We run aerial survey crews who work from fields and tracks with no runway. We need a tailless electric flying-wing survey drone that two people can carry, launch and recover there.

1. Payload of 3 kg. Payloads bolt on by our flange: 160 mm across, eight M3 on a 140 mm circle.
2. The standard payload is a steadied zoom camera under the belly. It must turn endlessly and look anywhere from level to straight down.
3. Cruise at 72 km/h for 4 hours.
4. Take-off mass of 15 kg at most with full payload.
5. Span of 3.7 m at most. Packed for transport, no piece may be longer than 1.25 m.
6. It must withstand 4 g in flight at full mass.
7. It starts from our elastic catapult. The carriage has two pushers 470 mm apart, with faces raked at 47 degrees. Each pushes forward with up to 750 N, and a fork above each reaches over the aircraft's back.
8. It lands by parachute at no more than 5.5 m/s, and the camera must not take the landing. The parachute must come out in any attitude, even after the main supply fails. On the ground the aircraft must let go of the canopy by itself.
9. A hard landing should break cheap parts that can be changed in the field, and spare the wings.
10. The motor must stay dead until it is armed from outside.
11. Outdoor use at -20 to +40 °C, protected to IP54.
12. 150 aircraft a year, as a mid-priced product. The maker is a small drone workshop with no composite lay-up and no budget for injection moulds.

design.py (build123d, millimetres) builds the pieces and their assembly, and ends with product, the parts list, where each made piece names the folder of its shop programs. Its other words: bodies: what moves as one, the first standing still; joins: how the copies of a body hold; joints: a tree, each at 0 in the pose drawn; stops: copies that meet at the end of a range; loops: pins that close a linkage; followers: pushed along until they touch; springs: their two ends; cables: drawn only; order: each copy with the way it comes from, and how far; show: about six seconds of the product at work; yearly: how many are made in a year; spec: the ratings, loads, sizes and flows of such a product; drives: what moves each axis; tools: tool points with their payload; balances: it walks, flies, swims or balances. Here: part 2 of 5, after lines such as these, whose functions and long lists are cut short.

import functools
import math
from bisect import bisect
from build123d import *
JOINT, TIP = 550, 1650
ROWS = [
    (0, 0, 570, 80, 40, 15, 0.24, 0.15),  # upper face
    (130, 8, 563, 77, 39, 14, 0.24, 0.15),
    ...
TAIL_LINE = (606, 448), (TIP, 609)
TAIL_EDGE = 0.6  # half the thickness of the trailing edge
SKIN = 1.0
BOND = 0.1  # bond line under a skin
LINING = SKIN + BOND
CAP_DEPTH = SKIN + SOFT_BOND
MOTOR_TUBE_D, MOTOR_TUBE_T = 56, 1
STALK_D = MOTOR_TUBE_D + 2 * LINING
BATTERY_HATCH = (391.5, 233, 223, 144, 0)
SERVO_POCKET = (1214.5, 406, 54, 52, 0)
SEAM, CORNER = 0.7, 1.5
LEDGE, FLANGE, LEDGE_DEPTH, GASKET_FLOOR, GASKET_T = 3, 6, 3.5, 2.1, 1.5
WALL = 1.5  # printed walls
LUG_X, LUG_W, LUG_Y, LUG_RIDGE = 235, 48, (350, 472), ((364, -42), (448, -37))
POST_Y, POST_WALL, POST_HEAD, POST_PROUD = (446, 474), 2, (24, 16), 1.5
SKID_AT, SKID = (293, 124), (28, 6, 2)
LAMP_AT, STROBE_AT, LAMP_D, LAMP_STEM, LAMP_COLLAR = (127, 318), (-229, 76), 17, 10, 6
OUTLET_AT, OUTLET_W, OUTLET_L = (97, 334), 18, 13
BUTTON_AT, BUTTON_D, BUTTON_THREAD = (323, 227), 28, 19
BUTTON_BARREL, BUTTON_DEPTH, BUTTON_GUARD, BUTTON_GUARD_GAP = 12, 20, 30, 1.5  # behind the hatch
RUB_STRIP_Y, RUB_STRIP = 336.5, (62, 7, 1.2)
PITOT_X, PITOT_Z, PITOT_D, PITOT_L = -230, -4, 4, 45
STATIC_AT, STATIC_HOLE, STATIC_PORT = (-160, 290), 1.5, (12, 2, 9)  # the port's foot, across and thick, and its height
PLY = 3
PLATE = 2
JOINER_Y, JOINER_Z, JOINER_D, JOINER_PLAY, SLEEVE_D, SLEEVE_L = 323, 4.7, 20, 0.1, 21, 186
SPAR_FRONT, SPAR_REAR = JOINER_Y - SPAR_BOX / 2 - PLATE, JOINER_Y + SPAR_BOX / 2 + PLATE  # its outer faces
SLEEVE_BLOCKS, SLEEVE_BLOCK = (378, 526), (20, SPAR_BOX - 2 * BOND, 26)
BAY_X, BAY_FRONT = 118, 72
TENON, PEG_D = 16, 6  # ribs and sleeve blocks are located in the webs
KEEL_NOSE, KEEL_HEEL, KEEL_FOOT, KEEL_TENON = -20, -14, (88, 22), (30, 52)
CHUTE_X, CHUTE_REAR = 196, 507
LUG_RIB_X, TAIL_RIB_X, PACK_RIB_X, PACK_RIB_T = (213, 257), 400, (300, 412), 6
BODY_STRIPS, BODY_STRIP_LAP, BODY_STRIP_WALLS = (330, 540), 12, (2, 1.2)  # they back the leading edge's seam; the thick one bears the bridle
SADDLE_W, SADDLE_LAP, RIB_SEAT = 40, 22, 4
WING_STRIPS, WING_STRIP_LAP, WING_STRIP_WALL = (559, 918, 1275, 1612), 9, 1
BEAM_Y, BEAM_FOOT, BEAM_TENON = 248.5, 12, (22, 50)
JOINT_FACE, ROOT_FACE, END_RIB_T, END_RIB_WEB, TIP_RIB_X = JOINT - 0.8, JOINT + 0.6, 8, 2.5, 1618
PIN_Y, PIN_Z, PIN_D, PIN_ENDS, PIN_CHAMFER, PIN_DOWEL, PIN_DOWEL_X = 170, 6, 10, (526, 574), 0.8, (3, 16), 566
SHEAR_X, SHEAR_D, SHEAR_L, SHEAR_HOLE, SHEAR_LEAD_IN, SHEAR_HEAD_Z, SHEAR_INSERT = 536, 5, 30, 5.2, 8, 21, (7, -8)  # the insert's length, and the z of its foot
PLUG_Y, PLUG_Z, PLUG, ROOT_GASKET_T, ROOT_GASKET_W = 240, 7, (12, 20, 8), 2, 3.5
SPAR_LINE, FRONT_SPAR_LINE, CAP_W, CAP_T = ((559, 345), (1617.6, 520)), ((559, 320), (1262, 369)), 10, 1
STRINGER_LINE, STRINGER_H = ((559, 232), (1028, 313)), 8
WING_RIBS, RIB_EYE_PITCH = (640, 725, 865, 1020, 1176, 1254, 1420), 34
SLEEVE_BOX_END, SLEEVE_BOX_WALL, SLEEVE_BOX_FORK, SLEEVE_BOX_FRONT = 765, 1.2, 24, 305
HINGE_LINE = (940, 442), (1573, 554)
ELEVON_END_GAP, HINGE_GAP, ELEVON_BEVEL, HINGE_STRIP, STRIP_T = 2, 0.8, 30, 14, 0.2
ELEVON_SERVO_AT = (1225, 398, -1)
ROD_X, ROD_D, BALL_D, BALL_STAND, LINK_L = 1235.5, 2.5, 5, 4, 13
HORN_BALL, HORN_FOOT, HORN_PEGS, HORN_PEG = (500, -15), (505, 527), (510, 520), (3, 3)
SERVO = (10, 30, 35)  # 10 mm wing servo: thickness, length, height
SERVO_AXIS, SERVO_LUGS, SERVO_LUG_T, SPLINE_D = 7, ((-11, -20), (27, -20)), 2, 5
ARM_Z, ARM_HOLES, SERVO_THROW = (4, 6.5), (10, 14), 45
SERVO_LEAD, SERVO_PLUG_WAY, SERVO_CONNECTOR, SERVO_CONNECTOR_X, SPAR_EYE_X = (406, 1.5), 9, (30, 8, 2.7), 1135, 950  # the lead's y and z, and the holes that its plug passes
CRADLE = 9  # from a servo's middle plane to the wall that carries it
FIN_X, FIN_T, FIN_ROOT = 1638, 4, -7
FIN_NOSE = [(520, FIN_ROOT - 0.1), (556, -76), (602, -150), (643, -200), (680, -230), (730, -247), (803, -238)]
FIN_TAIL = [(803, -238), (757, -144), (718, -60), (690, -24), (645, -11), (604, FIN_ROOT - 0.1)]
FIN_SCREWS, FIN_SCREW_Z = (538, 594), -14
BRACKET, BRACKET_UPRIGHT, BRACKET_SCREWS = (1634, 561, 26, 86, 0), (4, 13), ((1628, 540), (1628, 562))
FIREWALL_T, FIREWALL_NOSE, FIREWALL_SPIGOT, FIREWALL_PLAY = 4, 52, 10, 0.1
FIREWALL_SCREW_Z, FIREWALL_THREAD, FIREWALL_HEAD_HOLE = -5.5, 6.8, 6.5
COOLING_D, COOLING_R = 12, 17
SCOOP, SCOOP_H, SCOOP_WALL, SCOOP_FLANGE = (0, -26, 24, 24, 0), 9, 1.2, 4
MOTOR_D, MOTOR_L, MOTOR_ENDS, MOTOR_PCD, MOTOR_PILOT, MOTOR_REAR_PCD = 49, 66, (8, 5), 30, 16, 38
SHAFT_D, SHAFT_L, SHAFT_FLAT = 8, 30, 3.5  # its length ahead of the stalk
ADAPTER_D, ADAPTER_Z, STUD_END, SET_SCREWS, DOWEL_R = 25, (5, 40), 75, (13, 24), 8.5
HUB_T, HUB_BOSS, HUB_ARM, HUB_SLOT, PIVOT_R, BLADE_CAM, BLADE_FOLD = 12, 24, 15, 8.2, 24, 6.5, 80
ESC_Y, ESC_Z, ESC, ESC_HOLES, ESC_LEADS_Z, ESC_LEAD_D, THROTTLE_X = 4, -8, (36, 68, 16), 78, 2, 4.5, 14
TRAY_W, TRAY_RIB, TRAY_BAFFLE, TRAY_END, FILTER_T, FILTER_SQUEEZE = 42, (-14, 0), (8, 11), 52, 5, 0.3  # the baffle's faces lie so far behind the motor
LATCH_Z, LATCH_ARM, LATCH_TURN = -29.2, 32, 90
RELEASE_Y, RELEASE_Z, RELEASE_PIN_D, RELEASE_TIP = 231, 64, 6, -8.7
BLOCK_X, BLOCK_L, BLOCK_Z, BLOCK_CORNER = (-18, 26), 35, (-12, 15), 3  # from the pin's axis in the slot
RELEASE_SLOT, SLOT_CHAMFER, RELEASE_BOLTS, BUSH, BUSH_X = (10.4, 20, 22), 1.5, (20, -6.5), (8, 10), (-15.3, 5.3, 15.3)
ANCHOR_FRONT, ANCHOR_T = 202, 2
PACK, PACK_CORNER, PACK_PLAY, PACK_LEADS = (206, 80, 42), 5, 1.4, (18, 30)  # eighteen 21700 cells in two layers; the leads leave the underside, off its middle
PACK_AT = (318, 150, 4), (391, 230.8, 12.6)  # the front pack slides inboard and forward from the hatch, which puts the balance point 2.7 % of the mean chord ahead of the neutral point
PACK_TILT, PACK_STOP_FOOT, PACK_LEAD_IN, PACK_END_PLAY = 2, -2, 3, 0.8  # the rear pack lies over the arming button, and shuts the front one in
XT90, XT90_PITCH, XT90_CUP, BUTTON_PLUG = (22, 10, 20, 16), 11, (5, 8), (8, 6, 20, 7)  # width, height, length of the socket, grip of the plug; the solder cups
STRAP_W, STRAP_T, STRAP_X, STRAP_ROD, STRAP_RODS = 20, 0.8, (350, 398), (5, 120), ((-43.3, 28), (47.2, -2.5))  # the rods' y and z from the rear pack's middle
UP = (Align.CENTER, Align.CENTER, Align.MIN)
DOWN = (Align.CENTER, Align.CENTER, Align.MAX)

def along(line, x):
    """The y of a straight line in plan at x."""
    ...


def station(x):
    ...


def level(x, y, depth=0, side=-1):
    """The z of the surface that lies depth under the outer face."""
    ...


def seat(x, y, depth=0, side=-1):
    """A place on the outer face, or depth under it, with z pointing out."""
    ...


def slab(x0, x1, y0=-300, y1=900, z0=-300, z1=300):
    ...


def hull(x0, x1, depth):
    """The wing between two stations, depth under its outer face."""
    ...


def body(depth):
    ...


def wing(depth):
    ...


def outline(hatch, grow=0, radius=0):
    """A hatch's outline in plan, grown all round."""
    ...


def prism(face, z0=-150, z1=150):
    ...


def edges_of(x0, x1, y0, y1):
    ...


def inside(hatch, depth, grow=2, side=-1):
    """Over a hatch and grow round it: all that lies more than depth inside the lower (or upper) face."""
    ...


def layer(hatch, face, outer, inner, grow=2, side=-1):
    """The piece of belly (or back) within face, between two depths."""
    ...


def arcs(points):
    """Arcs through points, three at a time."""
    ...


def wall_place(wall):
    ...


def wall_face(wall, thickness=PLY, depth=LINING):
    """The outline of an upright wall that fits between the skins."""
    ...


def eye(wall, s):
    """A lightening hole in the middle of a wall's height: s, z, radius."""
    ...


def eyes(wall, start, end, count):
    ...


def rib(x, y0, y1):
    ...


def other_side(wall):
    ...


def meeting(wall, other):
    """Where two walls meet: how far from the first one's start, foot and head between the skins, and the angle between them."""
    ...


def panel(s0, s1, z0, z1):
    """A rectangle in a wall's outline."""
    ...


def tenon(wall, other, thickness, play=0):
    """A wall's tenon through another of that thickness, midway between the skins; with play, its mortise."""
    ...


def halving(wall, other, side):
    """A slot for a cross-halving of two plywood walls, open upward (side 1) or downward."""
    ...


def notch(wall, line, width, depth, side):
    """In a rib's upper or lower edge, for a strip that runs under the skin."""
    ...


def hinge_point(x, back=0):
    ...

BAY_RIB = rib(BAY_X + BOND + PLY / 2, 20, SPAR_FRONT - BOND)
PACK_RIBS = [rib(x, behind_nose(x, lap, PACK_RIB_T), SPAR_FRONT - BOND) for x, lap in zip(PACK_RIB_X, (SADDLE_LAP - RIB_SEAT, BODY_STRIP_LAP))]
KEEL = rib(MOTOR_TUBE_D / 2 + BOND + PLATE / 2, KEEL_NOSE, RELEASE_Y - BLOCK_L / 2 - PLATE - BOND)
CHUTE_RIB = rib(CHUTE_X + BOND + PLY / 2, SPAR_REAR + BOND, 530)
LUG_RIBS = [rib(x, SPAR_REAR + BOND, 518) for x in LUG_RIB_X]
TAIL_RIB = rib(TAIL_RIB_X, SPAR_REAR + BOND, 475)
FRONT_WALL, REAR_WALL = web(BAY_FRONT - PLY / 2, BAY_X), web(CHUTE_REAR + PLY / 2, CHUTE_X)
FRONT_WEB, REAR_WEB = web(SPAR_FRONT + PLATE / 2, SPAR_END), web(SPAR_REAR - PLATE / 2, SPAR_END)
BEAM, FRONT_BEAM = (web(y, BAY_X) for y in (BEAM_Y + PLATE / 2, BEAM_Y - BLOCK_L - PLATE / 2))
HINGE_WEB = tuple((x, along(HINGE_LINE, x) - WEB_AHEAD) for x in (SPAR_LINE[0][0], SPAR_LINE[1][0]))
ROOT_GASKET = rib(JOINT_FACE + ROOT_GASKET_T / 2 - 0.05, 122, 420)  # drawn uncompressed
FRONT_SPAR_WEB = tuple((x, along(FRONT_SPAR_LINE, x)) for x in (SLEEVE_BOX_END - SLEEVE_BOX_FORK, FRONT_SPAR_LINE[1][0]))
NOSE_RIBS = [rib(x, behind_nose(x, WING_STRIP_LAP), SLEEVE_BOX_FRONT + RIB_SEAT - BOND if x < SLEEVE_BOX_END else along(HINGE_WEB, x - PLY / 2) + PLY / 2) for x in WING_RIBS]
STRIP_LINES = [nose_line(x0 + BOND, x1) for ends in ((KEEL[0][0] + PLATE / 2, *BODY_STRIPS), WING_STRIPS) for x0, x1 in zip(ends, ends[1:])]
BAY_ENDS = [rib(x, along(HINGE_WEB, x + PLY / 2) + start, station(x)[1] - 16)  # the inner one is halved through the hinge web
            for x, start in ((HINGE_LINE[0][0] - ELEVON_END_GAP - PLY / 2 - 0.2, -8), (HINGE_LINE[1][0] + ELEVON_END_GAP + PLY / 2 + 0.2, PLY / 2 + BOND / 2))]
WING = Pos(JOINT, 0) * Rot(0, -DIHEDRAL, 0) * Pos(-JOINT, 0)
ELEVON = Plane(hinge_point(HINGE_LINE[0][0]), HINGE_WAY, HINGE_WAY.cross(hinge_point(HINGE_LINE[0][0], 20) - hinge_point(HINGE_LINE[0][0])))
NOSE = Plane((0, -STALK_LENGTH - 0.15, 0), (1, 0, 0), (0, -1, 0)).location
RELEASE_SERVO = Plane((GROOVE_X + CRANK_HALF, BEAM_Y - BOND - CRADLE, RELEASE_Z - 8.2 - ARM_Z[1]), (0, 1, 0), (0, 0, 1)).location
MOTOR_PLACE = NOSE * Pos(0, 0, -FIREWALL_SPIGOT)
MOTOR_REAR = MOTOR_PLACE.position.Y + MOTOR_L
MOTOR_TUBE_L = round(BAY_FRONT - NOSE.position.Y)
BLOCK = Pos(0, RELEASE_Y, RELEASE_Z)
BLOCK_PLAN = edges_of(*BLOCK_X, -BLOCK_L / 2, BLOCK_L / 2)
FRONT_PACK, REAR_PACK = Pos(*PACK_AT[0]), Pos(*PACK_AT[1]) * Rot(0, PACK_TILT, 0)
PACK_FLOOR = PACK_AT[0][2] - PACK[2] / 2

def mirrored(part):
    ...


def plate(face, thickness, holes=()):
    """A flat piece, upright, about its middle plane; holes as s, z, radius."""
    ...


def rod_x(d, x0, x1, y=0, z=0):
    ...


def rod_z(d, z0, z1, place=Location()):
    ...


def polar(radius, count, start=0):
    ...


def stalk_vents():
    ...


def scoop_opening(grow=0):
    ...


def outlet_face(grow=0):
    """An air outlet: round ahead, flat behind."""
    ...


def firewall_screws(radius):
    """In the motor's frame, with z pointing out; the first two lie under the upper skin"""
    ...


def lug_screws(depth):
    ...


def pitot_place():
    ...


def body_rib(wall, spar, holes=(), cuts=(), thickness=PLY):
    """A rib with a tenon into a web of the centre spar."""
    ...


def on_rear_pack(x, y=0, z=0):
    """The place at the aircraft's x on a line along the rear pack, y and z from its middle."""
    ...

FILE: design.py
def pack_rib(wall, holes):
    """It bridges the battery hatch, is notched for both packs and their pads, and carries the straps' rods. Its rear leg takes their push at the launch into the spar; holes as y, z, radius."""
    (x, start), (_, l, h), ((_, front, _), (_, rear, _)) = wall[0], PACK, PACK_AT
    ledge_y, hatch_y, leg = BATTERY_HATCH[1] - BATTERY_HATCH[3] / 2 - FLANGE - BOND, BATTERY_HATCH[1] - BATTERY_HATCH[3] / 2 + LEDGE, rear + l / 2 + PACK_PLAY
    rooms = [panel(front - l / 2 - PACK_PLAY, hatch_y + l + PACK_CORNER, PACK_FLOOR, PACK_FLOOR + h + PACK_PLAY), panel(rear - l / 2 - PACK_PLAY, leg, -60, on_rear_pack(x - PACK_RIB_T / 2, 0, h / 2).position.Z)]
    lead_in = Face(Wire.make_polygon([(leg - 1, PACK_STOP_FOOT - 1), (leg + PACK_LEAD_IN + 1, PACK_STOP_FOOT - 1), (leg - 1, PACK_STOP_FOOT + PACK_LEAD_IN + 1)]))
    cuts = [*(room.fillet_2d(PACK_CORNER - 1, room.vertices()) for room in rooms), panel(ledge_y, SPAR_FRONT, -60, PACK_STOP_FOOT), lead_in]
    rods = [(*tuple(on_rear_pack(x, *at).position)[1:], STRAP_ROD[0] / 2 + 0.15) for at in STRAP_RODS]
    return body_rib(wall, FRONT_WEB, [(y - start, z, r) for y, z, r in holes + rods], [Pos(-start, 0) * cut for cut in cuts], PACK_RIB_T)


def make_inner_pack_rib():  # its nose stands behind the bridle
    return pack_rib(PACK_RIBS[0], [(84, 8, 13), (*guide_peg(), PEG_D / 2 + BOND), (293, 12, 7.5), (296, 34, 5)])


def make_outer_pack_rib():
    return pack_rib(PACK_RIBS[1], [(297, 16, 5)])


def make_parachute_rib():
    return body_rib(CHUTE_RIB, REAR_WEB, cuts=[tenon(CHUTE_RIB, REAR_WALL, PLY, BOND)])


def lug_rib(wall):
    """It stands on one flank of a launch lug."""
    return body_rib(wall, REAR_WEB, eyes(wall, 32, 80, 2))


def make_inner_lug_rib():
    return lug_rib(LUG_RIBS[0])


def make_outer_lug_rib():
    return lug_rib(LUG_RIBS[1])


def make_tail_rib():
    return body_rib(TAIL_RIB, REAR_WEB, eyes(TAIL_RIB, 26, 96, 3))


def keel_seats(z0, z1):
    return [panel(BAY_X + k * KEEL[0][0] - PLATE / 2 - BOND, BAY_X + k * KEEL[0][0] + PLATE / 2 + BOND, z0, z1) for k in (-1, 1)]


def make_front_wall():
    with BuildSketch() as side:
        add(wall_face(FRONT_WALL))
        add([tenon(FRONT_WALL, wall, PLY) for wall in (BAY_RIB, other_side(BAY_RIB))])
        add(keel_seats(KEEL_FOOT[1] - BOND, 90), mode=Mode.SUBTRACT)
    return plate(side.face(), PLY, [(BAY_X, 0, MOTOR_TUBE_D / 2 + BOND), *(eye(FRONT_WALL, BAY_X + k * 76) for k in (-1, 1))])


def make_keel():
    """One on each side of the motor tube carries the nose back to the front wall and the front release beam."""
    (x, start), (_, end), (foot_y, foot) = *KEEL, KEEL_FOOT
    cheek = (body(LINING) & slab(x + PLATE / 2, x + PLATE, start, end)).faces().sort_by(Axis.X)[0]
    with BuildSketch() as side:
        add(Plane.YZ.offset(x + PLATE / 2).to_local_coords(cheek))
        Polygon((BAY_FRONT - PLY - BOND, -60), (end, -60), (end, foot), (foot_y, foot), (BAY_FRONT + 6, KEEL_HEEL), (BAY_FRONT + BOND, KEEL_HEEL), (BAY_FRONT + BOND, foot), (BAY_FRONT - PLY - BOND, foot), align=None, mode=Mode.SUBTRACT)
        add(panel(ANCHOR_FRONT - BOND, end, level(x + PLATE / 2, end, LINING + ANCHOR_T + BOND, 1), 90), mode=Mode.SUBTRACT)
        add(panel(end, end + BOND + PLATE, *KEEL_TENON))
    return plate(Pos(-start, 0) * side.face(), PLATE)


def make_rear_wall():
    with BuildSketch() as side:
        add(wall_face(REAR_WALL))
        add([tenon(REAR_WALL, wall, PLY) for wall in (CHUTE_RIB, other_side(CHUTE_RIB))])
    return plate(side.face(), PLY, [(CHUTE_X, 3, 3)])


def make_release_beam():
    (pitch, bolt_z) = RELEASE_BOLTS
    with BuildSketch() as side:
        add(wall_face(BEAM, PLATE, LINING + ANCHOR_T + BOND))
        add([panel(-BAY_X, 3 * BAY_X, -90, BEAM_FOOT), *keel_seats(KEEL_TENON[0] - BOND, KEEL_TENON[1] + BOND)], mode=Mode.SUBTRACT)
        add([panel(BAY_X + k * (BAY_X - PLY), BAY_X + k * (BAY_X + BOND + PLY), *BEAM_TENON) for k in (-1, 1)])
    reach = [(RELEASE_SERVO * Pos(0, *at)).position for at in SERVO_LUGS]  # a driver goes through here to the servo's screws
    return plate(side.face(), PLATE, [*((BAY_X + k * pitch / 2, RELEASE_Z + bolt_z, 2.1) for k in (-1, 1)), *((BAY_X + k * 84, 41, 14) for k in (-1, 1)), *((BAY_X + p.X, p.Z, 4) for p in reach)])


def make_anchor_flange():
    """It takes the parachute's pull fore, aft and sideways from the release block into the upper skin, the bay ribs and the spar."""
    area, pad = edges_of(-BAY_X, BAY_X, ANCHOR_FRONT, SPAR_FRONT - BOND), edges_of(-BAY_X, BAY_X, BEAM_Y, BEAM_Y + 3 * PLATE)
    with BuildPart() as flange:
        add(BLOCK * slab(BLOCK_X[0] - BOND - 2, BLOCK_X[0] - BOND, -BUSH[0], BUSH[0], -BUSH[0], 20) & inside(area, LINING + 1, 2, 1))  # it shuts the pin's bore
        add(layer(area, outline(area), LINING, LINING + ANCHOR_T, side=1))
        add(Pos(0, -BLOCK_L - PLATE) * layer(pad, outline(pad), -ANCHOR_T, LINING + ANCHOR_T, side=1))  # the skin is higher over the front beam
        add(prism(Pos(0, RELEASE_Y) * outline(BLOCK_PLAN, BOND, BLOCK_CORNER + BOND)), mode=Mode.SUBTRACT)
    return flange.part


def nose_strip(line, outer, inner, lap, saddle=None, holes=()):
    """A channel that both skins are bonded to along the leading edge, built along its line; saddle: the x of a solid length with a seat for a rib."""
    (x0, _), (x1, _) = line

    def plan(x0, x1, lap):
        rear = [(x, station(x)[0] + lap) for x in (x1, (x0 + x1) / 2, x0)]
        return prism(Face(Wire([*arcs(rear), *Wire.make_polygon([rear[2], (x0, -100), (x1, -100), rear[0]], close=False).edges()])))

    local = wall_place(line).inverse()
    with BuildPart() as strip:
        add(local * ((outer & plan(x0, x1, lap)) - inner))
        if saddle:
            add(local * (outer & plan(saddle - SADDLE_W / 2, saddle + SADDLE_W / 2, SADDLE_LAP)))
            add(local * slab(saddle - PACK_RIB_T / 2 - BOND, saddle + PACK_RIB_T / 2 + BOND, PACK_RIBS[0][0][1] - BOND), mode=Mode.SUBTRACT)
        for hole in holes:
            add(local * hole, mode=Mode.SUBTRACT)
    return strip.part


def inner_nose_strip(*holes):
    return nose_strip(STRIP_LINES[0], body(LINING), body(LINING + BODY_STRIP_WALLS[0]), BODY_STRIP_LAP, PACK_RIB_X[0], holes)


def make_left_inner_nose_strip():
    return inner_nose_strip()


def make_right_inner_nose_strip():
    return mirrored(inner_nose_strip(rod_z(PITOT_D + 0.2, -1, PITOT_L, pitot_place()).mirror(Plane.YZ)))


def make_left_outer_nose_strip():
    return nose_strip(STRIP_LINES[1], *(hull(-JOINT - 25, JOINT + 25, LINING + t) for t in (0, BODY_STRIP_WALLS[1])), BODY_STRIP_LAP)


def make_right_outer_nose_strip():
    return mirrored(make_left_outer_nose_strip())


def make_sleeve_block():
    w, l, _ = SLEEVE_BLOCK
    with BuildPart() as block:
        Box(*SLEEVE_BLOCK)
        add(rod_z(PEG_D, -l / 2 - PLATE, l / 2 + PLATE, Rot(90, 0, 0)))
        add(rod_x(SLEEVE_D + 0.2, -w, w), mode=Mode.SUBTRACT)
        chamfer([e for e in block.edges().filter_by(GeomType.CIRCLE) if e.radius > PEG_D or abs(e.arc_center.Y) > l / 2 + 1], 0.4)
    return block.part


def end_rib(place, face, way, bosses, holes):
    """A rib at the wing joint: a web at the joint's face, a rim under the skins, and sockets for sleeve, pin and plug."""
    span = lambda a, b: sorted((face + way * a, face + way * b))
    room, pocket = (hull(JOINT - 100, JOINT + 100, depth) for depth in (LINING, LINING + 2.5))
    pads = [rod_x(SLEEVE_D + 6, *span(0, END_RIB_T), JOINER_Y, JOINER_Z), slab(*span(0, END_RIB_T), PLUG_Y - PLUG[1] / 2 - 2, PLUG_Y + PLUG[1] / 2 + 2, PLUG_Z - PLUG[2] / 2 - 2, PLUG_Z + PLUG[2] / 2 + 2)]
    bores = [rod_x(SLEEVE_D + 0.2, *span(-1, 30), JOINER_Y, JOINER_Z), slab(*span(-1, 30), PLUG_Y - PLUG[1] / 2 - BOND, PLUG_Y + PLUG[1] / 2 + BOND, PLUG_Z - PLUG[2] / 2 - BOND, PLUG_Z + PLUG[2] / 2 + BOND)]
    with BuildPart() as part:
        add(place * slab(*span(0, END_RIB_T), y1=425))
        add(place * slab(*span(END_RIB_WEB, 20), y1=400) & pocket, mode=Mode.SUBTRACT)
        add([place * solid for solid in pads + bosses])
        add(room, mode=Mode.INTERSECT)
        add([place * solid for solid in bores + holes], mode=Mode.SUBTRACT)
    return part.part


def on_shear_screw(z):
    return Pos(SHEAR_X, PIN_Y, z)


def make_left_joint_rib():
    """The shear screw passes right through the incidence pin, and finds its thread only when the wing is home."""
    axis, (insert_l, insert_z) = on_shear_screw(0), SHEAR_INSERT
    bosses = [rod_x(PIN_D + 6, PIN_ENDS[0] - 4, JOINT_FACE, PIN_Y, PIN_Z), rod_z(15, -20, 40, axis)]
    mouth = Solid.make_cone(PIN_D / 2, PIN_D / 2 + 1, 1, Plane((JOINT_FACE - 0.9, PIN_Y, PIN_Z), z_dir=(1, 0, 0)))
    holes = [rod_x(PIN_D + 0.3, PIN_ENDS[0] - 1, JOINT, PIN_Y, PIN_Z), mouth, rod_z(11, SHEAR_HEAD_Z, 40, axis), rod_z(SHEAR_HOLE, insert_z, 40, axis), rod_z(SHEAR_D + 1, insert_z, insert_z + insert_l + 0.5, axis), rod_z(9, -20, insert_z, axis)]
    return end_rib(WING, JOINT_FACE, -1, bosses, holes)


def make_right_joint_rib():
    return mirrored(make_left_joint_rib())


# ---------------------------------------------------------------- structure of the wings

def make_left_root_rib():
    holes = [rod_x(PIN_D + 0.2, JOINT, PIN_ENDS[1], PIN_Y, PIN_Z), rod_z(PIN_DOWEL[0] + BOND, -PIN_DOWEL[1], PIN_DOWEL[1], Pos(PIN_DOWEL_X, PIN_Y, PIN_Z))]
    return end_rib(Location(), ROOT_FACE, 1, [rod_x(PIN_D + 9, ROOT_FACE, PIN_ENDS[1] + 2, PIN_Y, PIN_Z)], holes)


def make_right_root_rib():
    return mirrored(make_left_root_rib())


def make_left_tip_rib():
    with BuildPart() as part:
        add(wing(LINING + 0.05) & slab(TIP_RIB_X, TIP - 0.1, y1=594))
        add([rod_z(2.3, FIN_ROOT, FIN_ROOT + 10.2, Pos(*at)) for at in BRACKET_SCREWS], mode=Mode.SUBTRACT)
    return part.part


def make_right_tip_rib():
    return mirrored(make_left_tip_rib())


def make_incidence_pin():
    x0, x1 = (x - SHEAR_X for x in PIN_ENDS)
    with BuildPart() as pin:
        add(rod_z(PIN_D, x0, x1))
        chamfer(pin.edges().filter_by(GeomType.CIRCLE), PIN_CHAMFER)
        with Locations(*[Plane((k * PIN_D / 2, 0, 0), z_dir=(k, 0, 0)) for k in (-1, 1)]):  # a countersink lets the shear screw draw the wing home, whichever side of the pin is up
            CounterSinkHole(SHEAR_HOLE / 2, SHEAR_LEAD_IN / 2, counter_sink_angle=90)
        add(rod_x(PIN_DOWEL[0] + 0.05, -PIN_D, PIN_D, 0, PIN_DOWEL_X - SHEAR_X), mode=Mode.SUBTRACT)
    return pin.part


def make_root_gasket():  # soft closed-cell foam of 15 kPa, and only a rim, so that a hand squeezes it with 25 N
    (_, y0), (_, y1) = ROOT_GASKET
    with BuildSketch() as side:
        add(wall_face(ROOT_GASKET, ROOT_GASKET_T, LINING + 0.4))
        add(Pos(8, 0) * wall_face(rib(ROOT_GASKET[0][0], y0 + 8, y1 - 16), ROOT_GASKET_T, LINING + 0.4 + ROOT_GASKET_W), mode=Mode.SUBTRACT)
    return plate(side.face(), ROOT_GASKET_T)


def passes(line, wall):
    """Whether a rib is crossed by a strip that runs along a line in plan."""
    (x, y0), (_, y1) = wall
    return line[0][0] < x < line[1][0] and y0 < along(line, x) < y1


def wing_web(line, depth, holes=()):
    """A web along the wing, slotted from above for the ribs."""
    with BuildSketch() as side:
        add(wall_face(line, PLY, depth))
        add([halving(line, wall, 1) for wall in NOSE_RIBS + BAY_ENDS if passes(line, wall)], mode=Mode.SUBTRACT)
    return plate(side.face(), PLY, holes)


def make_wing_spar_web():
    return wing_web(SPAR_LINE, CAP_DEPTH + CAP_T + 0.05)


def make_front_wing_web():
    return wing_web(FRONT_SPAR_WEB, CAP_DEPTH + CAP_T + 0.05, [eye(FRONT_SPAR_WEB, SPAR_EYE_X - FRONT_SPAR_WEB[0][0])])


def make_hinge_web():
    return wing_web(HINGE_WEB, CAP_DEPTH)


def make_stringer():
    """It halves the upper skin's panels ahead of the front spar, which would buckle."""
    face = wall_face(STRINGER_LINE, PLY, CAP_DEPTH)
    with BuildSketch() as side:
        add(face)
        add([Pos(0, -STRINGER_H) * face, panel(-1, math.dist(*STRINGER_LINE) + 1, -60, 0)], mode=Mode.SUBTRACT)
    return plate(side.face(), PLY)


def along_spar(line, heights, x0=None, x1=None, width=CAP_W):
    """A bar along a spar's line, between two surfaces that are each given as depth and side."""
    x0, x1 = x0 or line[0][0], x1 or line[1][0]
    steps = round((x1 - x0) / 24)
    with BuildPart() as bar:
        for x in (x0 + (x1 - x0) * k / steps for k in range(steps + 1)):
            y0, y1 = (along(line, x) + k * width / 2 for k in (-1, 1))
            with BuildSketch(Plane.YZ.offset(x)):
                Polygon(*[(y, level(x, y, *surface)) for y, surface in zip((y0, y1, y1, y0), (heights[0], heights[0], heights[1], heights[1]))], align=None)
        loft()
    return bar.part


def spar_cap(line, side):
    return along_spar(line, [(CAP_DEPTH, side), (CAP_DEPTH + CAP_T, side)][::-side])


def make_left_upper_spar_cap():
    return spar_cap(SPAR_LINE, 1)


def make_left_lower_spar_cap():
    return spar_cap(SPAR_LINE, -1)


def make_left_upper_front_cap():
    return spar_cap(FRONT_SPAR_LINE, 1)


def make_left_lower_front_cap():
    return spar_cap(FRONT_SPAR_LINE, -1)


def make_right_upper_spar_cap():
    return mirrored(make_left_upper_spar_cap())


def make_right_lower_spar_cap():
    return mirrored(make_left_lower_spar_cap())


def make_right_upper_front_cap():
    return mirrored(make_left_upper_front_cap())


def make_right_lower_front_cap():
    return mirrored(make_left_lower_front_cap())


def bead(line, side, width=CAP_W):
    """The elastic adhesive between a skin and a cap, web or stringer."""
    return along_spar(line, [(SKIN + 0.06, side), (CAP_DEPTH - 0.02, side)][::-side], width=width)


def make_left_upper_spar_bead():
    return bead(SPAR_LINE, 1)


def make_left_lower_spar_bead():
    return bead(SPAR_LINE, -1)


def make_left_upper_front_bead():
    return bead(FRONT_SPAR_LINE, 1)


def make_left_lower_front_bead():
    return bead(FRONT_SPAR_LINE, -1)


def make_left_upper_hinge_bead():
    return bead(HINGE_WEB, 1, PLY)


def make_left_lower_hinge_bead():
    return bead(HINGE_WEB, -1, PLY)


def make_left_stringer_bead():
    return bead(STRINGER_LINE, 1, PLY)


def make_right_upper_spar_bead():
    return mirrored(make_left_upper_spar_bead())


def make_right_lower_spar_bead():
    return mirrored(make_left_lower_spar_bead())


def make_right_upper_front_bead():
    return mirrored(make_left_upper_front_bead())


def make_right_lower_front_bead():
    return mirrored(make_left_lower_front_bead())


def make_right_upper_hinge_bead():
    return mirrored(make_left_upper_hinge_bead())


def make_right_lower_hinge_bead():
    return mirrored(make_left_lower_hinge_bead())


def make_right_stringer_bead():
    return mirrored(make_left_stringer_bead())


def rib_face(wall):
    """A wing rib's outline, notched for the caps, the stringer and the hinge web's bead, and slotted from below for the webs."""
    reach = rib(wall[0][0], wall[0][1], wall[1][1] + CAP_W / 2)
    with BuildSketch() as side:
        add(wall_face(wall))
        for cut in (*(notch(wall, line, CAP_W, CAP_T, k) for line in (FRONT_SPAR_LINE, SPAR_LINE) if passes(line, reach) for k in (-1, 1)),
                    *(halving(wall, line, -1) for line in (FRONT_SPAR_WEB, SPAR_LINE, HINGE_WEB) if passes(line, wall)),
                    *(notch(wall, line, PLY, depth, 1) for line, depth in ((STRINGER_LINE, STRINGER_H + 0.2), (HINGE_WEB, 0)) if passes(line, wall))):
            add(cut, mode=Mode.SUBTRACT)
    return side.face()


def rib_eyes(wall):
    """Lightening holes, evenly spaced between the strips that cross a wing rib."""
    bays = [4, *(meeting(wall, line)[0] for line in (STRINGER_LINE, FRONT_SPAR_LINE, SPAR_LINE) if passes(line, wall)), *([] if passes(SPAR_LINE, wall) else [math.dist(*wall)])]
    return [eye(wall, a + (b - a) * (k + 0.5) / count) for a, b in zip(bays, bays[1:]) for count in [int((b - a) / RIB_EYE_PITCH)] for k in range(count)]


def nose_rib(k, holes=()):
    return plate(rib_face(NOSE_RIBS[k]), PLY, [*rib_eyes(NOSE_RIBS[k]), *holes])


@functools.cache
def make_left_sleeve_box():
    """It fills the room between the sleeve and the front caps, which are bonded to it over their whole width; cross ribs tie in the rear spar."""
    x0, under_cap = FRONT_SPAR_LINE[0][0], CAP_DEPTH + CAP_T + 0.05
    with BuildPart() as box:
        add(rod_x(SLEEVE_D + 0.2 + 2 * SLEEVE_BOX_WALL, ROOT_FACE + END_RIB_T + BOND, ROOT_FACE + SLEEVE_L + 2, JOINER_Y, JOINER_Z))
        add(along_spar(FRONT_SPAR_LINE, [(CAP_DEPTH + CAP_T / 2, -1), (CAP_DEPTH + CAP_T / 2, 1)], x1=SLEEVE_BOX_END))
        for x in (x0 + PLY, *WING_RIBS[:2], SLEEVE_BOX_END - PLY):
            wall = rib(x, along(FRONT_SPAR_LINE, x) if x > WING_RIBS[1] else JOINER_Y - SLEEVE_D / 2, along(SPAR_LINE, x - PLY / 2) - PLY / 2 - BOND / 2)
            add(wall_place(wall) * plate(rib_face(wall), PLY))
        for x in WING_RIBS[:2]:  # seats for the first two ribs
            wall = rib(x, SLEEVE_BOX_FRONT, JOINER_Y - SLEEVE_D / 2 + 3)
            add(wall_place(wall) * plate(wall_face(wall, PLY + 4, LINING + 1), PLY + 4))
            add(slab(x - PLY / 2 - BOND, x + PLY / 2 + BOND, y1=SLEEVE_BOX_FRONT + RIB_SEAT), mode=Mode.SUBTRACT)
        add([along_spar(FRONT_SPAR_LINE, [(0, k), (under_cap, k)][::-k], x0 - 1, SLEEVE_BOX_END + 1, CAP_W + 2 * BOND) for k in (-1, 1)], mode=Mode.SUBTRACT)
        add([rod_x(SLEEVE_D + 0.2, ROOT_FACE, ROOT_FACE + SLEEVE_L + BOND, JOINER_Y, JOINER_Z), wall_place(FRONT_SPAR_WEB) * slab(-PLY / 2 - BOND, PLY / 2 + BOND, -BOND)], mode=Mode.SUBTRACT)
    return box.part


def make_right_sleeve_box():
    return mirrored(make_left_sleeve_box())


@functools.cache
def wing_nose_strip(k):
    return nose_strip(STRIP_LINES[2 + k], wing(LINING), wing(LINING + WING_STRIP_WALL), WING_STRIP_LAP)


def make_left_nose_strip_a():
    return wing_nose_strip(0)


def make_left_nose_strip_b():
    return wing_nose_strip(1)


def make_left_nose_strip_c():
    return wing_nose_strip(2)


def make_right_nose_strip_a():
    return mirrored(wing_nose_strip(0))


def make_right_nose_strip_b():
    return mirrored(wing_nose_strip(1))


def make_right_nose_strip_c():
    return mirrored(wing_nose_strip(2))


def make_wing_rib_a():
    return nose_rib(0)


def make_wing_rib_b():
    return nose_rib(1)


def make_wing_rib_c():
    return nose_rib(2)


def make_wing_rib_d():
    return nose_rib(3)


def make_wing_rib_e():
    return nose_rib(4, [(SERVO_LEAD[0] - NOSE_RIBS[4][0][1], SERVO_LEAD[1], SERVO_PLUG_WAY / 2)])


def make_wing_rib_f():
    return nose_rib(5)


def make_wing_rib_g():
    return nose_rib(6)


def make_inner_closing_rib():
    return plate(rib_face(BAY_ENDS[0]), PLY)


def make_outer_closing_rib():
    return plate(wall_face(BAY_ENDS[1]), PLY)


def make_sleeve():
    with BuildPart() as sleeve:
        Cylinder(SLEEVE_D / 2, SLEEVE_L, align=UP)
        Cylinder(JOINER_D / 2, SLEEVE_L - 2, align=UP, mode=Mode.SUBTRACT)
    return sleeve.part


def make_joiner():
    with BuildPart() as joiner:
        Cylinder((JOINER_D - JOINER_PLAY) / 2, 2 * (SLEEVE_L - 2) + 1)
        chamfer(joiner.edges().filter_by(GeomType.CIRCLE), 0.8)
        Hole(JOINER_D / 2 - 2)
    return joiner.part


def make_wing_socket():
    with BuildPart() as socket:
        add(slab(-PLUG[0], 0, -PLUG[1] / 2, PLUG[1] / 2, -PLUG[2] / 2, PLUG[2] / 2))
        add([rod_x(1.6, -6, 0, 2.8 * k - 7) for k in range(6)], mode=Mode.SUBTRACT)
    return socket.part


def make_wing_plug():
    with BuildPart() as plug:
        add(slab(0, PLUG[0], -PLUG[1] / 2, PLUG[1] / 2, -PLUG[2] / 2, PLUG[2] / 2))
        add([rod_x(1.56, -7, 0, 2.8 * k - 7) for k in range(6)])
    return plug.part

# ---------------------------------------------------------------- elevons, servos and fins

def elevon_corners():
    """The elevon's outline on its upper face, from the inner end of its nose."""
    (x0, _), (x1, _) = HINGE_LINE
    tails = [Vector(x, along(TAIL_LINE, x), TAIL_EDGE) for x in (x1, x0)]
    return [ELEVON.to_local_coords(p) for p in (hinge_point(x0, HINGE_GAP), hinge_point(x1, HINGE_GAP), *tails)]


def elevon_underside():
    (x0, y0), (x1, y1) = HINGE_LINE
    a, b, c = (ELEVON.to_local_coords(Vector(x, y, level(x, y))) for x, y in ((x0, y0), (x1, y1), (x0, y0 + 30)))
    return Plane(a, z_dir=(b - a).cross(c - a))


def horn_pegs():
    return [ELEVON.to_local_coords(Vector(ROD_X - BALL_STAND - 2, y, level(ROD_X, y))) for y in HORN_PEGS]


def make_left_elevon():
    nose = elevon_corners()[0].Y
    with BuildPart() as elevon:
        with BuildSketch():
            Polygon(*[(p.X, p.Y) for p in elevon_corners()], align=None)
        extrude(amount=-14)
        split(bisect_by=elevon_underside())
        split(bisect_by=Plane((0, nose, -1), z_dir=(0, math.cos(math.radians(ELEVON_BEVEL)), math.sin(math.radians(ELEVON_BEVEL)))))
        add([rod_z(HORN_PEG[0] + 0.3, -2, HORN_PEG[1] + 0.3, Pos(p)) for p in horn_pegs()], mode=Mode.SUBTRACT)
    return elevon.part


def make_right_elevon():
    return mirrored(make_left_elevon())


def make_hinge_strip():
    a, b = elevon_corners()[:2]
    with BuildPart() as strip:
        Box(b.X - a.X - 4, HINGE_STRIP, STRIP_T, align=UP)
    return strip.part


def make_elevon_horn():
    (y, z), (y0, y1) = HORN_BALL, HORN_FOOT
    under = lambda v, off: (v, level(ROD_X, v, -off))
    lean = math.degrees(math.atan(ROWS[-1][6]))
    with BuildPart() as horn:
        with BuildSketch(Plane.YZ):
            Polygon(under(y0, 2), under(y1, 2), under(y1, BOND), under(y0, BOND), align=None)
        extrude(amount=4.5, both=True)
        with BuildSketch(Plane.YZ):
            Polygon((y - 3, z), (y + 3, z - 1.5), under(y1 - 2, 1.5), under(y0, 1.5), align=None)
            with Locations((y, z)):
                Circle(3.6)
            with Locations((y, z)):
                Circle(1.75, mode=Mode.SUBTRACT)
        extrude(amount=2, both=True)
        add([rod_z(HORN_PEG[0], -1, HORN_PEG[1], Pos(0, *under(v, 0)) * Rot(-lean, 0, 0)) for v in HORN_PEGS])
    return horn.part


def make_servo():
    t, l, h = SERVO
    with BuildPart() as case:
        with Locations((0, l / 2 - SERVO_AXIS, 0)):
            Box(t, l, h, align=DOWN)
        fillet(case.edges().filter_by(Axis.Z), 1.2)
        with BuildSketch(Plane.YZ):
            with Locations((l / 2 - SERVO_AXIS, SERVO_LUGS[0][1])):
                SlotCenterToCenter(SERVO_LUGS[1][0] - SERVO_LUGS[0][0], 7)
            with Locations(*SERVO_LUGS):
                Circle(1.2, mode=Mode.SUBTRACT)
        extrude(amount=SERVO_LUG_T / 2, both=True)
        add(rod_z(SPLINE_D + 0.1, -6, 0), mode=Mode.SUBTRACT)
    return case.part


def make_servo_output():  # 25-tooth spline of 5 mm
    with BuildPart() as shaft:
        add(rod_z(SPLINE_D, -6, ARM_Z[0]))
        add(rod_z(2.5, -1, ARM_Z[0]), mode=Mode.SUBTRACT)
    return shaft.part


def servo_arm(length, holes):
    with BuildPart() as arm:
        add(rod_z(8, 0.5, ARM_Z[1]))
        with BuildSketch(Plane.XY.offset(ARM_Z[0])):
            Polygon((4, 0), (3, length), (-3, length), (-4, 0), align=None)
            with Locations((0, length)):
                Circle(3)
        extrude(amount=ARM_Z[1] - ARM_Z[0])
        add([rod_z(SPLINE_D, 0, ARM_Z[0]), rod_z(2.7, 0, 10), *(rod_z(2.5, 0, 10, Pos(0, r)) for r in holes)], mode=Mode.SUBTRACT)
    return arm.part


def make_servo_arm():
    return servo_arm(ARM_HOLES[1], ARM_HOLES)


def make_latch_arm():
    return servo_arm(LATCH_ARM - 3, ())


def make_servo_cradle():
    t, l, h = SERVO
    with BuildPart() as cradle:
        with BuildSketch(Plane.YZ.offset(t / 2 + BOND)):
            with Locations((l / 2 - SERVO_AXIS, -h / 2 - 1)):
                RectangleRounded(l + 16, h - 6, 4)
                RectangleRounded(l - 8, h - 18, 3, mode=Mode.SUBTRACT)
        extrude(amount=CRADLE - t / 2 - BOND)
        add([rod_x(6.5, SERVO_LUG_T / 2, CRADLE, *at) for at in SERVO_LUGS])
        add([rod_x(1.7, 0, CRADLE - 2, *at) for at in SERVO_LUGS], mode=Mode.SUBTRACT)
    return cradle.part


def make_left_servo_frame():
    x, y, z = ELEVON_SERVO_AT
    floor, spots = z + SERVO[0] / 2 + BOND, [Pos(x + dx, y + dy) for dy, dx in SERVO_LUGS]
    with BuildPart() as frame:
        add(prism(outline(SERVO_POCKET, 0, CORNER), z1=floor + WALL) & inside(SERVO_POCKET, 0))
        add(layer(SERVO_POCKET, outline(SERVO_POCKET, 5, 4), LINING, LINING + WALL, 7))
        add(prism(outline(SERVO_POCKET, -1.2, 0.5), z1=floor), mode=Mode.SUBTRACT)
        add([rod_z(6.5, z + SERVO_LUG_T / 2, floor + 3, spot) for spot in spots])
        add([*(rod_z(1.7, z, floor + 1.6, spot) for spot in spots), slab(x - 45, x - SERVO[2], SERVO_LEAD[0] - SERVO_PLUG_WAY / 2, SERVO_LEAD[0] + SERVO_PLUG_WAY / 2, SERVO_LEAD[1] - 2, SERVO_LEAD[1] + 2)], mode=Mode.SUBTRACT)  # the lead's connector is drawn out through this slot, which a dab of silicone seals
    return frame.part


def make_right_servo_frame():
    return mirrored(make_left_servo_frame())


def make_servo_connector():
    with BuildPart() as connector:
        Box(*SERVO_CONNECTOR)
        chamfer(connector.edges().filter_by(Axis.X).group_by(Axis.Z)[-1], 0.6)
    return connector.part


def make_ball_stud():
    with BuildPart() as stud:
        Sphere(BALL_D / 2)
        add([rod_z(2.6, -BALL_STAND, 0), rod_z(2.5, -BALL_STAND - 3.5, 0)])
        with BuildSketch(Plane.XY.offset(-BALL_STAND)):
            RegularPolygon(2.25, 6, major_radius=False)
        extrude(amount=1)
    return stud.part


def make_ball_socket():
    with BuildPart() as socket:
        Cylinder(BALL_D / 2 + 1.3, 3)
        add(Rot(0, 0, 90) * rod_x(3, 0, 6))
        add(Rot(0, 0, 90) * rod_x(4.6, 4.5, LINK_L))
        Sphere(BALL_D / 2 + 0.03, mode=Mode.SUBTRACT)
        add(Rot(0, 0, 90) * rod_x(ROD_D, 5.5, LINK_L), mode=Mode.SUBTRACT)
    return socket.part


def rod_ends():
    return Vector(ROD_X, ELEVON_SERVO_AT[1], ELEVON_SERVO_AT[2] - ARM_HOLES[1]), Vector(ROD_X, *HORN_BALL)


ROD_L = round((rod_ends()[1] - rod_ends()[0]).length - 13)


def make_pushrod():
    with BuildPart() as rod:
        Cylinder(ROD_D / 2, ROD_L, align=DOWN)
    return rod.part


def make_fin():
    with BuildSketch() as side:
        with BuildLine():
            Spline(*FIN_NOSE)
            Spline(*FIN_TAIL)
            Line(FIN_TAIL[-1], FIN_NOSE[0])
        make_face()
        fillet(side.vertices().sort_by(Axis.X)[-1], 2)
    return plate(side.face(), FIN_T, [(y, FIN_SCREW_Z, 1.7) for y in FIN_SCREWS])


def make_left_fin_bracket():
    x0 = FIN_X + FIN_T / 2
    with BuildPart() as bracket:
        add(prism(outline(BRACKET, radius=2), FIN_ROOT, 0))
        add(wing(-BOND), mode=Mode.SUBTRACT)
        with BuildSketch(Plane.YZ.offset(x0)):
            with Locations((BRACKET[1] + 2, FIN_ROOT)):
                Rectangle(BRACKET[3] - 8, BRACKET_UPRIGHT[1], align=(Align.CENTER, Align.MAX))
        extrude(amount=BRACKET_UPRIGHT[0])
        fillet(bracket.edges().filter_by(Axis.X).group_by(Axis.Z)[0], 4)
        add([*(rod_x(3.4, x0, TIP, y, FIN_SCREW_Z) for y in FIN_SCREWS), *(rod_z(3.4, -20, 0, Pos(*at)) for at in BRACKET_SCREWS)], mode=Mode.SUBTRACT)
    return bracket.part


def make_right_fin_bracket():
    return mirrored(make_left_fin_bracket())


# ---------------------------------------------------------------- fittings on the belly

def make_left_launch_lug():
    (y0, y1), ((ya, za), (yb, zb)) = LUG_Y, LUG_RIDGE
    area = edges_of(LUG_X - LUG_W / 2, LUG_X + LUG_W / 2, y0, y1)

    def roof(wall):
        with BuildPart() as solid:
            for y in (y0 - 3, y1 + 3):
                with BuildSketch(Plane((0, y, 0), (1, 0, 0), (0, -1, 0))):
                    sides = [(x, level(x, y) + 1) for x in (LUG_X + LUG_W / 2 + 1.5 - 1.6 * wall, LUG_X - LUG_W / 2 - 1.5 + 1.6 * wall)]
                    Polygon((LUG_X, za + (zb - za) * (y - ya) / (yb - ya) + 1.3 * wall), *sides, align=None)
            loft(ruled=True)
            for y, ridge, way in ((y0, (ya, za), 1), (y1, (yb, zb), -1)):  # the sloping ends; the catapult's carriage pushes on the rear one, which is solid, and its fork holds the launch post down
                out = Vector(0, level(LUG_X, y) - ridge[1], ridge[0] - y).normalized() * way
                split(bisect_by=Plane(Vector(LUG_X, *ridge) + out * wall, z_dir=out))
        return solid.part

    with BuildPart() as lug:
        add(roof(0))
        add(roof(2).cut(slab(0, JOINT, POST_Y[0]), *(rod_z(9, -5, 30, place) for place in lug_screws(0))), mode=Mode.SUBTRACT)
        add([inside(area, -BOND, 8), *(rod_z(2.3, -1, 9, place) for place in lug_screws(0))], mode=Mode.SUBTRACT)
    return lug.part


def make_right_launch_lug():
    return mirrored(make_left_launch_lug())


def post_head(grow=0):
    return outline((LUG_X, sum(POST_Y) / 2, *POST_HEAD, 0), grow, 3 + grow)


def make_left_launch_post():
    """It stands on the lug's heel, between the lug ribs, and its head comes through the back: the 700 N with which the carriage wedges the lug up go straight through it into the carriage's fork"""
    x0, x1, middle = LUG_RIB_X[0] + PLY / 2 + BOND, LUG_RIB_X[1] - PLY / 2 - BOND, sum(POST_Y) / 2
    area = edges_of(x0, x1, *POST_Y)
    room = lambda depth: inside(area, depth) & inside(area, depth, 3, 1)
    with BuildPart() as post:
        add(prism(outline(area)) & room(LINING))
        add((room(LINING + POST_WALL) & slab(x0 + POST_WALL, x1 - POST_WALL)).cut(slab(x0, x1, middle - POST_WALL / 2, middle + POST_WALL / 2), slab(LUG_X - POST_WALL / 2, LUG_X + POST_WALL / 2)), mode=Mode.SUBTRACT)
        add(layer(area, post_head(), -POST_PROUD, LINING + 1, side=1))
    return post.part


def make_right_launch_post():
    return mirrored(make_left_launch_post())


def make_launcher_skid():
    l, w, t = SKID
    with BuildPart() as skid:
        with BuildSketch():
            SlotOverall(l, w, rotation=90)
        extrude(amount=t / 2)
        add([rod_z(w - 0.4, 0.5, t + 1, Pos(0, k * (l - w) / 2)) for k in (-1, 0, 1)])
        fillet(skid.edges().group_by(Axis.Z)[-1], 1)
    return skid.part


def make_rub_strip():
    with BuildPart() as strip:
        with BuildSketch():
            SlotOverall(*RUB_STRIP[:2])
        extrude(amount=RUB_STRIP[2])
    return strip.part


def make_left_air_outlet():
    x, y = OUTLET_AT
    area, top = (x, y - OUTLET_L / 2, OUTLET_W + 10, OUTLET_L + 10, 0), level(x, y) + 14
    with BuildPart() as outlet:
        add(prism(outlet_face(), z1=top) & inside(area, 0))
        add(layer(area, outlet_face(3.5), LINING, LINING + WALL))
        add([prism(outlet_face(-1), z1=top - 1), slab(x - 6, x + 6, y - 20, y - 6, top - 9, top - 1)], mode=Mode.SUBTRACT)
    return outlet.part


def make_right_air_outlet():
    return mirrored(make_left_air_outlet())


def make_lamp():
    with BuildPart() as lamp:
        Cylinder(LAMP_D / 2, 6, align=UP)
        fillet(lamp.edges().group_by(Axis.Z)[-1], 4)
        Cylinder(LAMP_STEM / 2, 12, align=DOWN)
    return lamp.part


def make_lamp_collar():
    with BuildPart() as collar:
        Cylinder(LAMP_D / 2, LAMP_COLLAR, align=UP)
        Hole(LAMP_STEM / 2 + BOND)
    return collar.part


def make_arming_button():  # its back is potted, and its leads leave at the side
    with BuildPart() as button:
        Cylinder(BUTTON_D / 2, 3, align=UP)
        chamfer(button.edges().group_by(Axis.Z)[-1], 2)
        Cylinder(BUTTON_THREAD / 2, BUTTON_BARREL, align=DOWN)
        Cylinder(BUTTON_THREAD / 2 - 1, BUTTON_DEPTH, align=DOWN)
        add(rod_z(15.2, -1, 3), mode=Mode.SUBTRACT)
    return button.part


def make_button_guard():
    """A ring on the hatch, round the button: pressed hard, its broad rim meets the pack's case, and the button never does"""
    place = seat(*BUTTON_AT)
    with BuildPart() as guard:
        add(rod_z(BUTTON_GUARD, -40, 0, place) & inside((*BUTTON_AT, BUTTON_GUARD, BUTTON_GUARD, 0), LINING, 8))
        add([rod_z(BUTTON_GUARD - 4, -40, 0, place), REAR_PACK * slab(-PACK[0], PACK[0], z0=-PACK[2] / 2 - BUTTON_GUARD_GAP), place * slab(-3, 3, -BUTTON_GUARD, 0, z1=-BUTTON_BARREL)], mode=Mode.SUBTRACT)
    return guard.part


def make_button_cap():
    with BuildPart() as cap:
        add(rod_z(15, -1, 3.5))
        fillet(cap.edges().group_by(Axis.Z)[-1], 1.5)
    return cap.part


def make_pitot_tube():
    with BuildPart() as tube:
        Cylinder(PITOT_D / 2, PITOT_L, align=UP)
        Hole(PITOT_D / 2 - 0.8)
    return tube.part


def make_static_port():
    d, t, h = STATIC_PORT
    with BuildPart() as port:
        add([rod_z(d, 0, t), rod_z(PITOT_D, 0, h)])
        Hole(STATIC_HOLE / 2)
    return port.part


def make_pitot_socket():
    y = station(PITOT_X)[0] + 28
    with BuildPart() as socket:
        add(slab(PITOT_X - 6, PITOT_X + 6, y - 7, y + 7, -40, PITOT_Z + 5) & inside((PITOT_X, y, 12, 14, 0), LINING))
        add(rod_z(PITOT_D + BOND, 0, PITOT_L, pitot_place()), mode=Mode.SUBTRACT)
    return socket.part


# ---------------------------------------------------------------- propeller drive

def make_motor_tube():  # firewall, motor, controller and filter slide into it from ahead as one unit
    with BuildPart() as part:
        Cylinder(MOTOR_TUBE_D / 2, MOTOR_TUBE_L, align=DOWN)
        Hole(MOTOR_TUBE_D / 2 - MOTOR_TUBE_T)
        add([NOSE.inverse() * prism(face, z1=0) for face in stalk_vents()], mode=Mode.SUBTRACT)
        add(NOSE.inverse() * prism(scoop_opening(), z0=0), mode=Mode.SUBTRACT)
        add([rod_z(3.1, -3, 1, p) for p in firewall_screws(MOTOR_TUBE_D / 2)], mode=Mode.SUBTRACT)
    return part.part


SPIGOT_D = MOTOR_TUBE_D - 2 * MOTOR_TUBE_T - FIREWALL_PLAY


def make_firewall():
    spigot = SPIGOT_D / 2
    with BuildPart() as wall:
        with BuildSketch(Plane.XZ):
            Polygon((MOTOR_PILOT / 2, -FIREWALL_SPIGOT), (spigot - 0.5, -FIREWALL_SPIGOT), (spigot, 0.5 - FIREWALL_SPIGOT), (spigot, 0),
                    (STALK_D / 2, 0), (STALK_D / 2, 1), (FIREWALL_NOSE / 2, FIREWALL_T), (MOTOR_PILOT / 2, FIREWALL_T), align=None)
        revolve(axis=Axis.Z)
        with Locations((0, 0, FIREWALL_T)):
            with Locations(*polar(MOTOR_PCD / 2, 4, 45)):
                CounterSinkHole(2.25, 4.5, counter_sink_angle=90)
            with Locations(*polar(COOLING_R, 4)):
                Hole(COOLING_D / 2)
        add([hole for p in firewall_screws(spigot) for hole in (rod_z(3, -FIREWALL_THREAD, 1, p), rod_z(2.5, -FIREWALL_THREAD - 1, 1, p))], mode=Mode.SUBTRACT)
    return wall.part


def motor_rear_screws():
    return polar(MOTOR_REAR_PCD / 2, 4, 45)[:2]


def make_motor_base():
    """The fixed case, which shuts the turning bell in; the stator and its leads are on the rear cap."""
    front, rear = MOTOR_ENDS
    with BuildPart() as base:
        add([rod_z(MOTOR_D, -MOTOR_L, 0), rod_z(MOTOR_PILOT - 0.1, 0, 2)])
        add(rod_z(MOTOR_D - 2, rear - MOTOR_L, -front), mode=Mode.SUBTRACT)
        add(rod_z(MOTOR_PILOT - 0.1, -MOTOR_L, -front - 9))
        add([rod_z(SHAFT_D + 0.06, -MOTOR_L, 5), *(rod_z(4, -front, 0, p) for p in polar(MOTOR_PCD / 2, 4, 45)), *(rod_z(COOLING_D, -front, 0, p) for p in polar(COOLING_R, 4)),
             *(rod_z(3, -MOTOR_L, rear - MOTOR_L, p) for p in motor_rear_screws()), *(rod_z(10, -MOTOR_L, rear - MOTOR_L, p) for p in polar(16, 8, 180)[:5])], mode=Mode.SUBTRACT)
    return base.part


def make_motor_windings():
    with BuildPart() as stator:
        with BuildSketch(Plane.XY.offset(12 - MOTOR_L)):
            Circle(MOTOR_D / 2 - 6)
            Circle(MOTOR_PILOT / 2 - 0.05, mode=Mode.SUBTRACT)
            with PolarLocations(MOTOR_D / 2 - 8.5, 12):
                Rectangle(8, 2.6, mode=Mode.SUBTRACT)
        extrude(amount=34)
    return stator.part


def make_motor_bell():
    (front, rear), tip = MOTOR_ENDS, FIREWALL_SPIGOT + SHAFT_L
    with BuildPart() as bell:
        add(rod_z(MOTOR_D - 3, rear + 3 - MOTOR_L, -front - 2))
        add([rod_z(MOTOR_D - 11, -MOTOR_L, -front - 7), *(rod_z(10, -20, 0, p) for p in polar(13.5, 6))], mode=Mode.SUBTRACT)
        add([rod_z(SHAFT_D, 1 - MOTOR_L, tip), rod_z(12, -front - 2, -front - 0.05), rod_z(11, 2.05, 3.5)])
        add(slab(SHAFT_FLAT, 10, -5, 5, FIREWALL_SPIGOT + 8, tip), mode=Mode.SUBTRACT)
    return bell.part


def make_controller_tray():
    """It is screwed to the motor's back, and its baffle turns the motor's hot air forward, round the case and out at the stalk's vents.
    Its far end slides in the motor tube, holds the filter, and has a weir against water that runs aft."""
    (low, high), (gap, back), fit = TRAY_RIB, TRAY_BAFFLE, SPIGOT_D - 0.5
    lugs = [Pos(0, ESC_Y + k * ESC_HOLES / 2) for k in (-1, 1)]
    aft = lambda y: Pos(0, y) * Rot(-90, 0, 0)
    posts = lambda d: [MOTOR_PLACE * rod_z(d, -MOTOR_L - back, -MOTOR_L, p) for p in motor_rear_screws()]
    with BuildPart() as tray:
        add([rod_z(fit, gap, back, aft(MOTOR_REAR)), rod_z(fit, -2, 0, aft(TRAY_END)), *posts(7)])
        add(rod_z(fit - 8, -2, 0, aft(TRAY_END)) & slab(-fit, fit, z0=ESC_Z), mode=Mode.SUBTRACT)
        with BuildSketch(Plane.XZ.offset(-MOTOR_REAR - back)):
            with Locations((0, 8)):  # for the phase wires
                RectangleRounded(17, 7, 2)
            with Locations((0, -fit / 2)):  # the drain
                Circle(2.5)
        extrude(amount=back - gap, mode=Mode.SUBTRACT)
        with BuildSketch(Plane.XY.offset(ESC_Z)):
            add(outline(edges_of(-TRAY_W / 2, TRAY_W / 2, MOTOR_REAR + back, TRAY_END)))
            with Locations((0, ESC_Y)):
                SlotOverall(56, 24, rotation=90, mode=Mode.SUBTRACT)
        extrude(amount=-2)
        add([slab(*sorted((k * TRAY_W / 2, k * (TRAY_W / 2 - 2))), MOTOR_REAR, TRAY_END, low, high) for k in (-1, 1)])
        add([rod_z(9, low, ESC_Z, p) for p in lugs])
        add([*(rod_z(4, low, ESC_Z, p) for p in lugs), *posts(3.4)], mode=Mode.SUBTRACT)
    return tray.part


def make_air_scoop():
    """A hood on the stalk's back that gives the speed controller cold air of its own"""
    (_, y, w, l, _), r = SCOOP, STALK_D / 2
    stalk = lambda radius: rod_z(2 * radius, -l, l, Pos(0, y) * Rot(-90, 0, 0))

    def hood(wall):
        with BuildPart() as solid:
            with BuildSketch(Plane.YZ) as side:
                add(panel(y - l, y + l / 2 - wall, 0, r + SCOOP_H - wall))
                fillet(side.vertices().group_by(Axis.X)[-1].sort_by(Axis.Y)[-1], SCOOP_H - wall)
            extrude(amount=w, both=True)
            add(prism(scoop_opening(-wall)), mode=Mode.INTERSECT)
        return solid.part

    with BuildPart() as scoop:
        add([hood(0.2), (prism(scoop_opening(SCOOP_FLANGE), z0=0) & stalk(r + BOND + SCOOP_WALL)) - stalk(r + BOND)])
        add([hood(0.2 + SCOOP_WALL), stalk(MOTOR_TUBE_D / 2 - 0.5)], mode=Mode.SUBTRACT)
        add(slab(0.2 + SCOOP_WALL - w / 2, w / 2 - 0.2 - SCOOP_WALL, y - l, y, 0, r + SCOOP_H - 0.2 - SCOOP_WALL) - stalk(r + BOND + SCOOP_WALL), mode=Mode.SUBTRACT)  # the mouth
    return scoop.part


def make_air_filter():  # open-cell filter foam; it lets the cooling air into the bay and keeps spray and dust out
    with BuildPart() as mat:
        with BuildSketch():
            Circle(MOTOR_TUBE_D / 2 - MOTOR_TUBE_T + FILTER_SQUEEZE)
            with Locations(*[(k * XT90_PITCH / 2, ESC_LEADS_Z) for k in (-1, 1)]):
                Circle(ESC_LEAD_D / 2, mode=Mode.SUBTRACT)
            with Locations((THROTTLE_X, ESC_LEADS_Z)):
                Circle(2, mode=Mode.SUBTRACT)
        extrude(amount=FILTER_T)
    return mat.part


def make_propeller_adapter():
    z0, z1 = ADAPTER_Z
    with BuildPart() as adapter:
        add(rod_z(ADAPTER_D, z0, z1))
        chamfer(adapter.edges().filter_by(GeomType.CIRCLE), 0.5)
        add(rod_z(8, z1, STUD_END))  # M8
        chamfer(adapter.edges().group_by(Axis.Z)[-1], 1)
        add([rod_z(SHAFT_D + 0.02, z0, SHAFT_L + 1), rod_z(SHAFT_D - 0.2, z0, SHAFT_L + 3), *(rod_x(4, 0, ADAPTER_D, 0, z) for z in SET_SCREWS), rod_z(2.98, z1 - 6, z1, Pos(-DOWEL_R, 0))], mode=Mode.SUBTRACT)
    return adapter.part


def hub_face():
    with BuildSketch() as plan:
        Circle(HUB_BOSS / 2)
        with PolarLocations(0, 3):
            Rectangle(PIVOT_R + BLADE_CAM, HUB_ARM, align=(Align.MIN, Align.CENTER))
        fillet([v for v in plan.vertices() if math.hypot(v.X, v.Y) < HUB_BOSS / 2 + 1], 4)
        fillet([v for v in plan.vertices() if math.hypot(v.X, v.Y) > PIVOT_R], 1.5)
        with PolarLocations(PIVOT_R - BLADE_CAM + 10, 3):
            RectangleRounded(20, HUB_SLOT, 2.1, mode=Mode.SUBTRACT)
    return plan.face()


def make_propeller_hub():
    with BuildPart() as hub:
        extrude(hub_face(), HUB_T, (0, 0, 1))
        add([rod_z(8.1, 0, HUB_T), rod_z(3.2, 0, HUB_T, Pos(-DOWEL_R, 0))], mode=Mode.SUBTRACT)
        add([rod_z(4.1, -HUB_ARM / 2 - 1, HUB_ARM / 2 + 1, p * Pos(0, 0, HUB_T / 2) * Rot(90, 0, 0)) for p in polar(PIVOT_R, 3)], mode=Mode.SUBTRACT)
    return hub.part
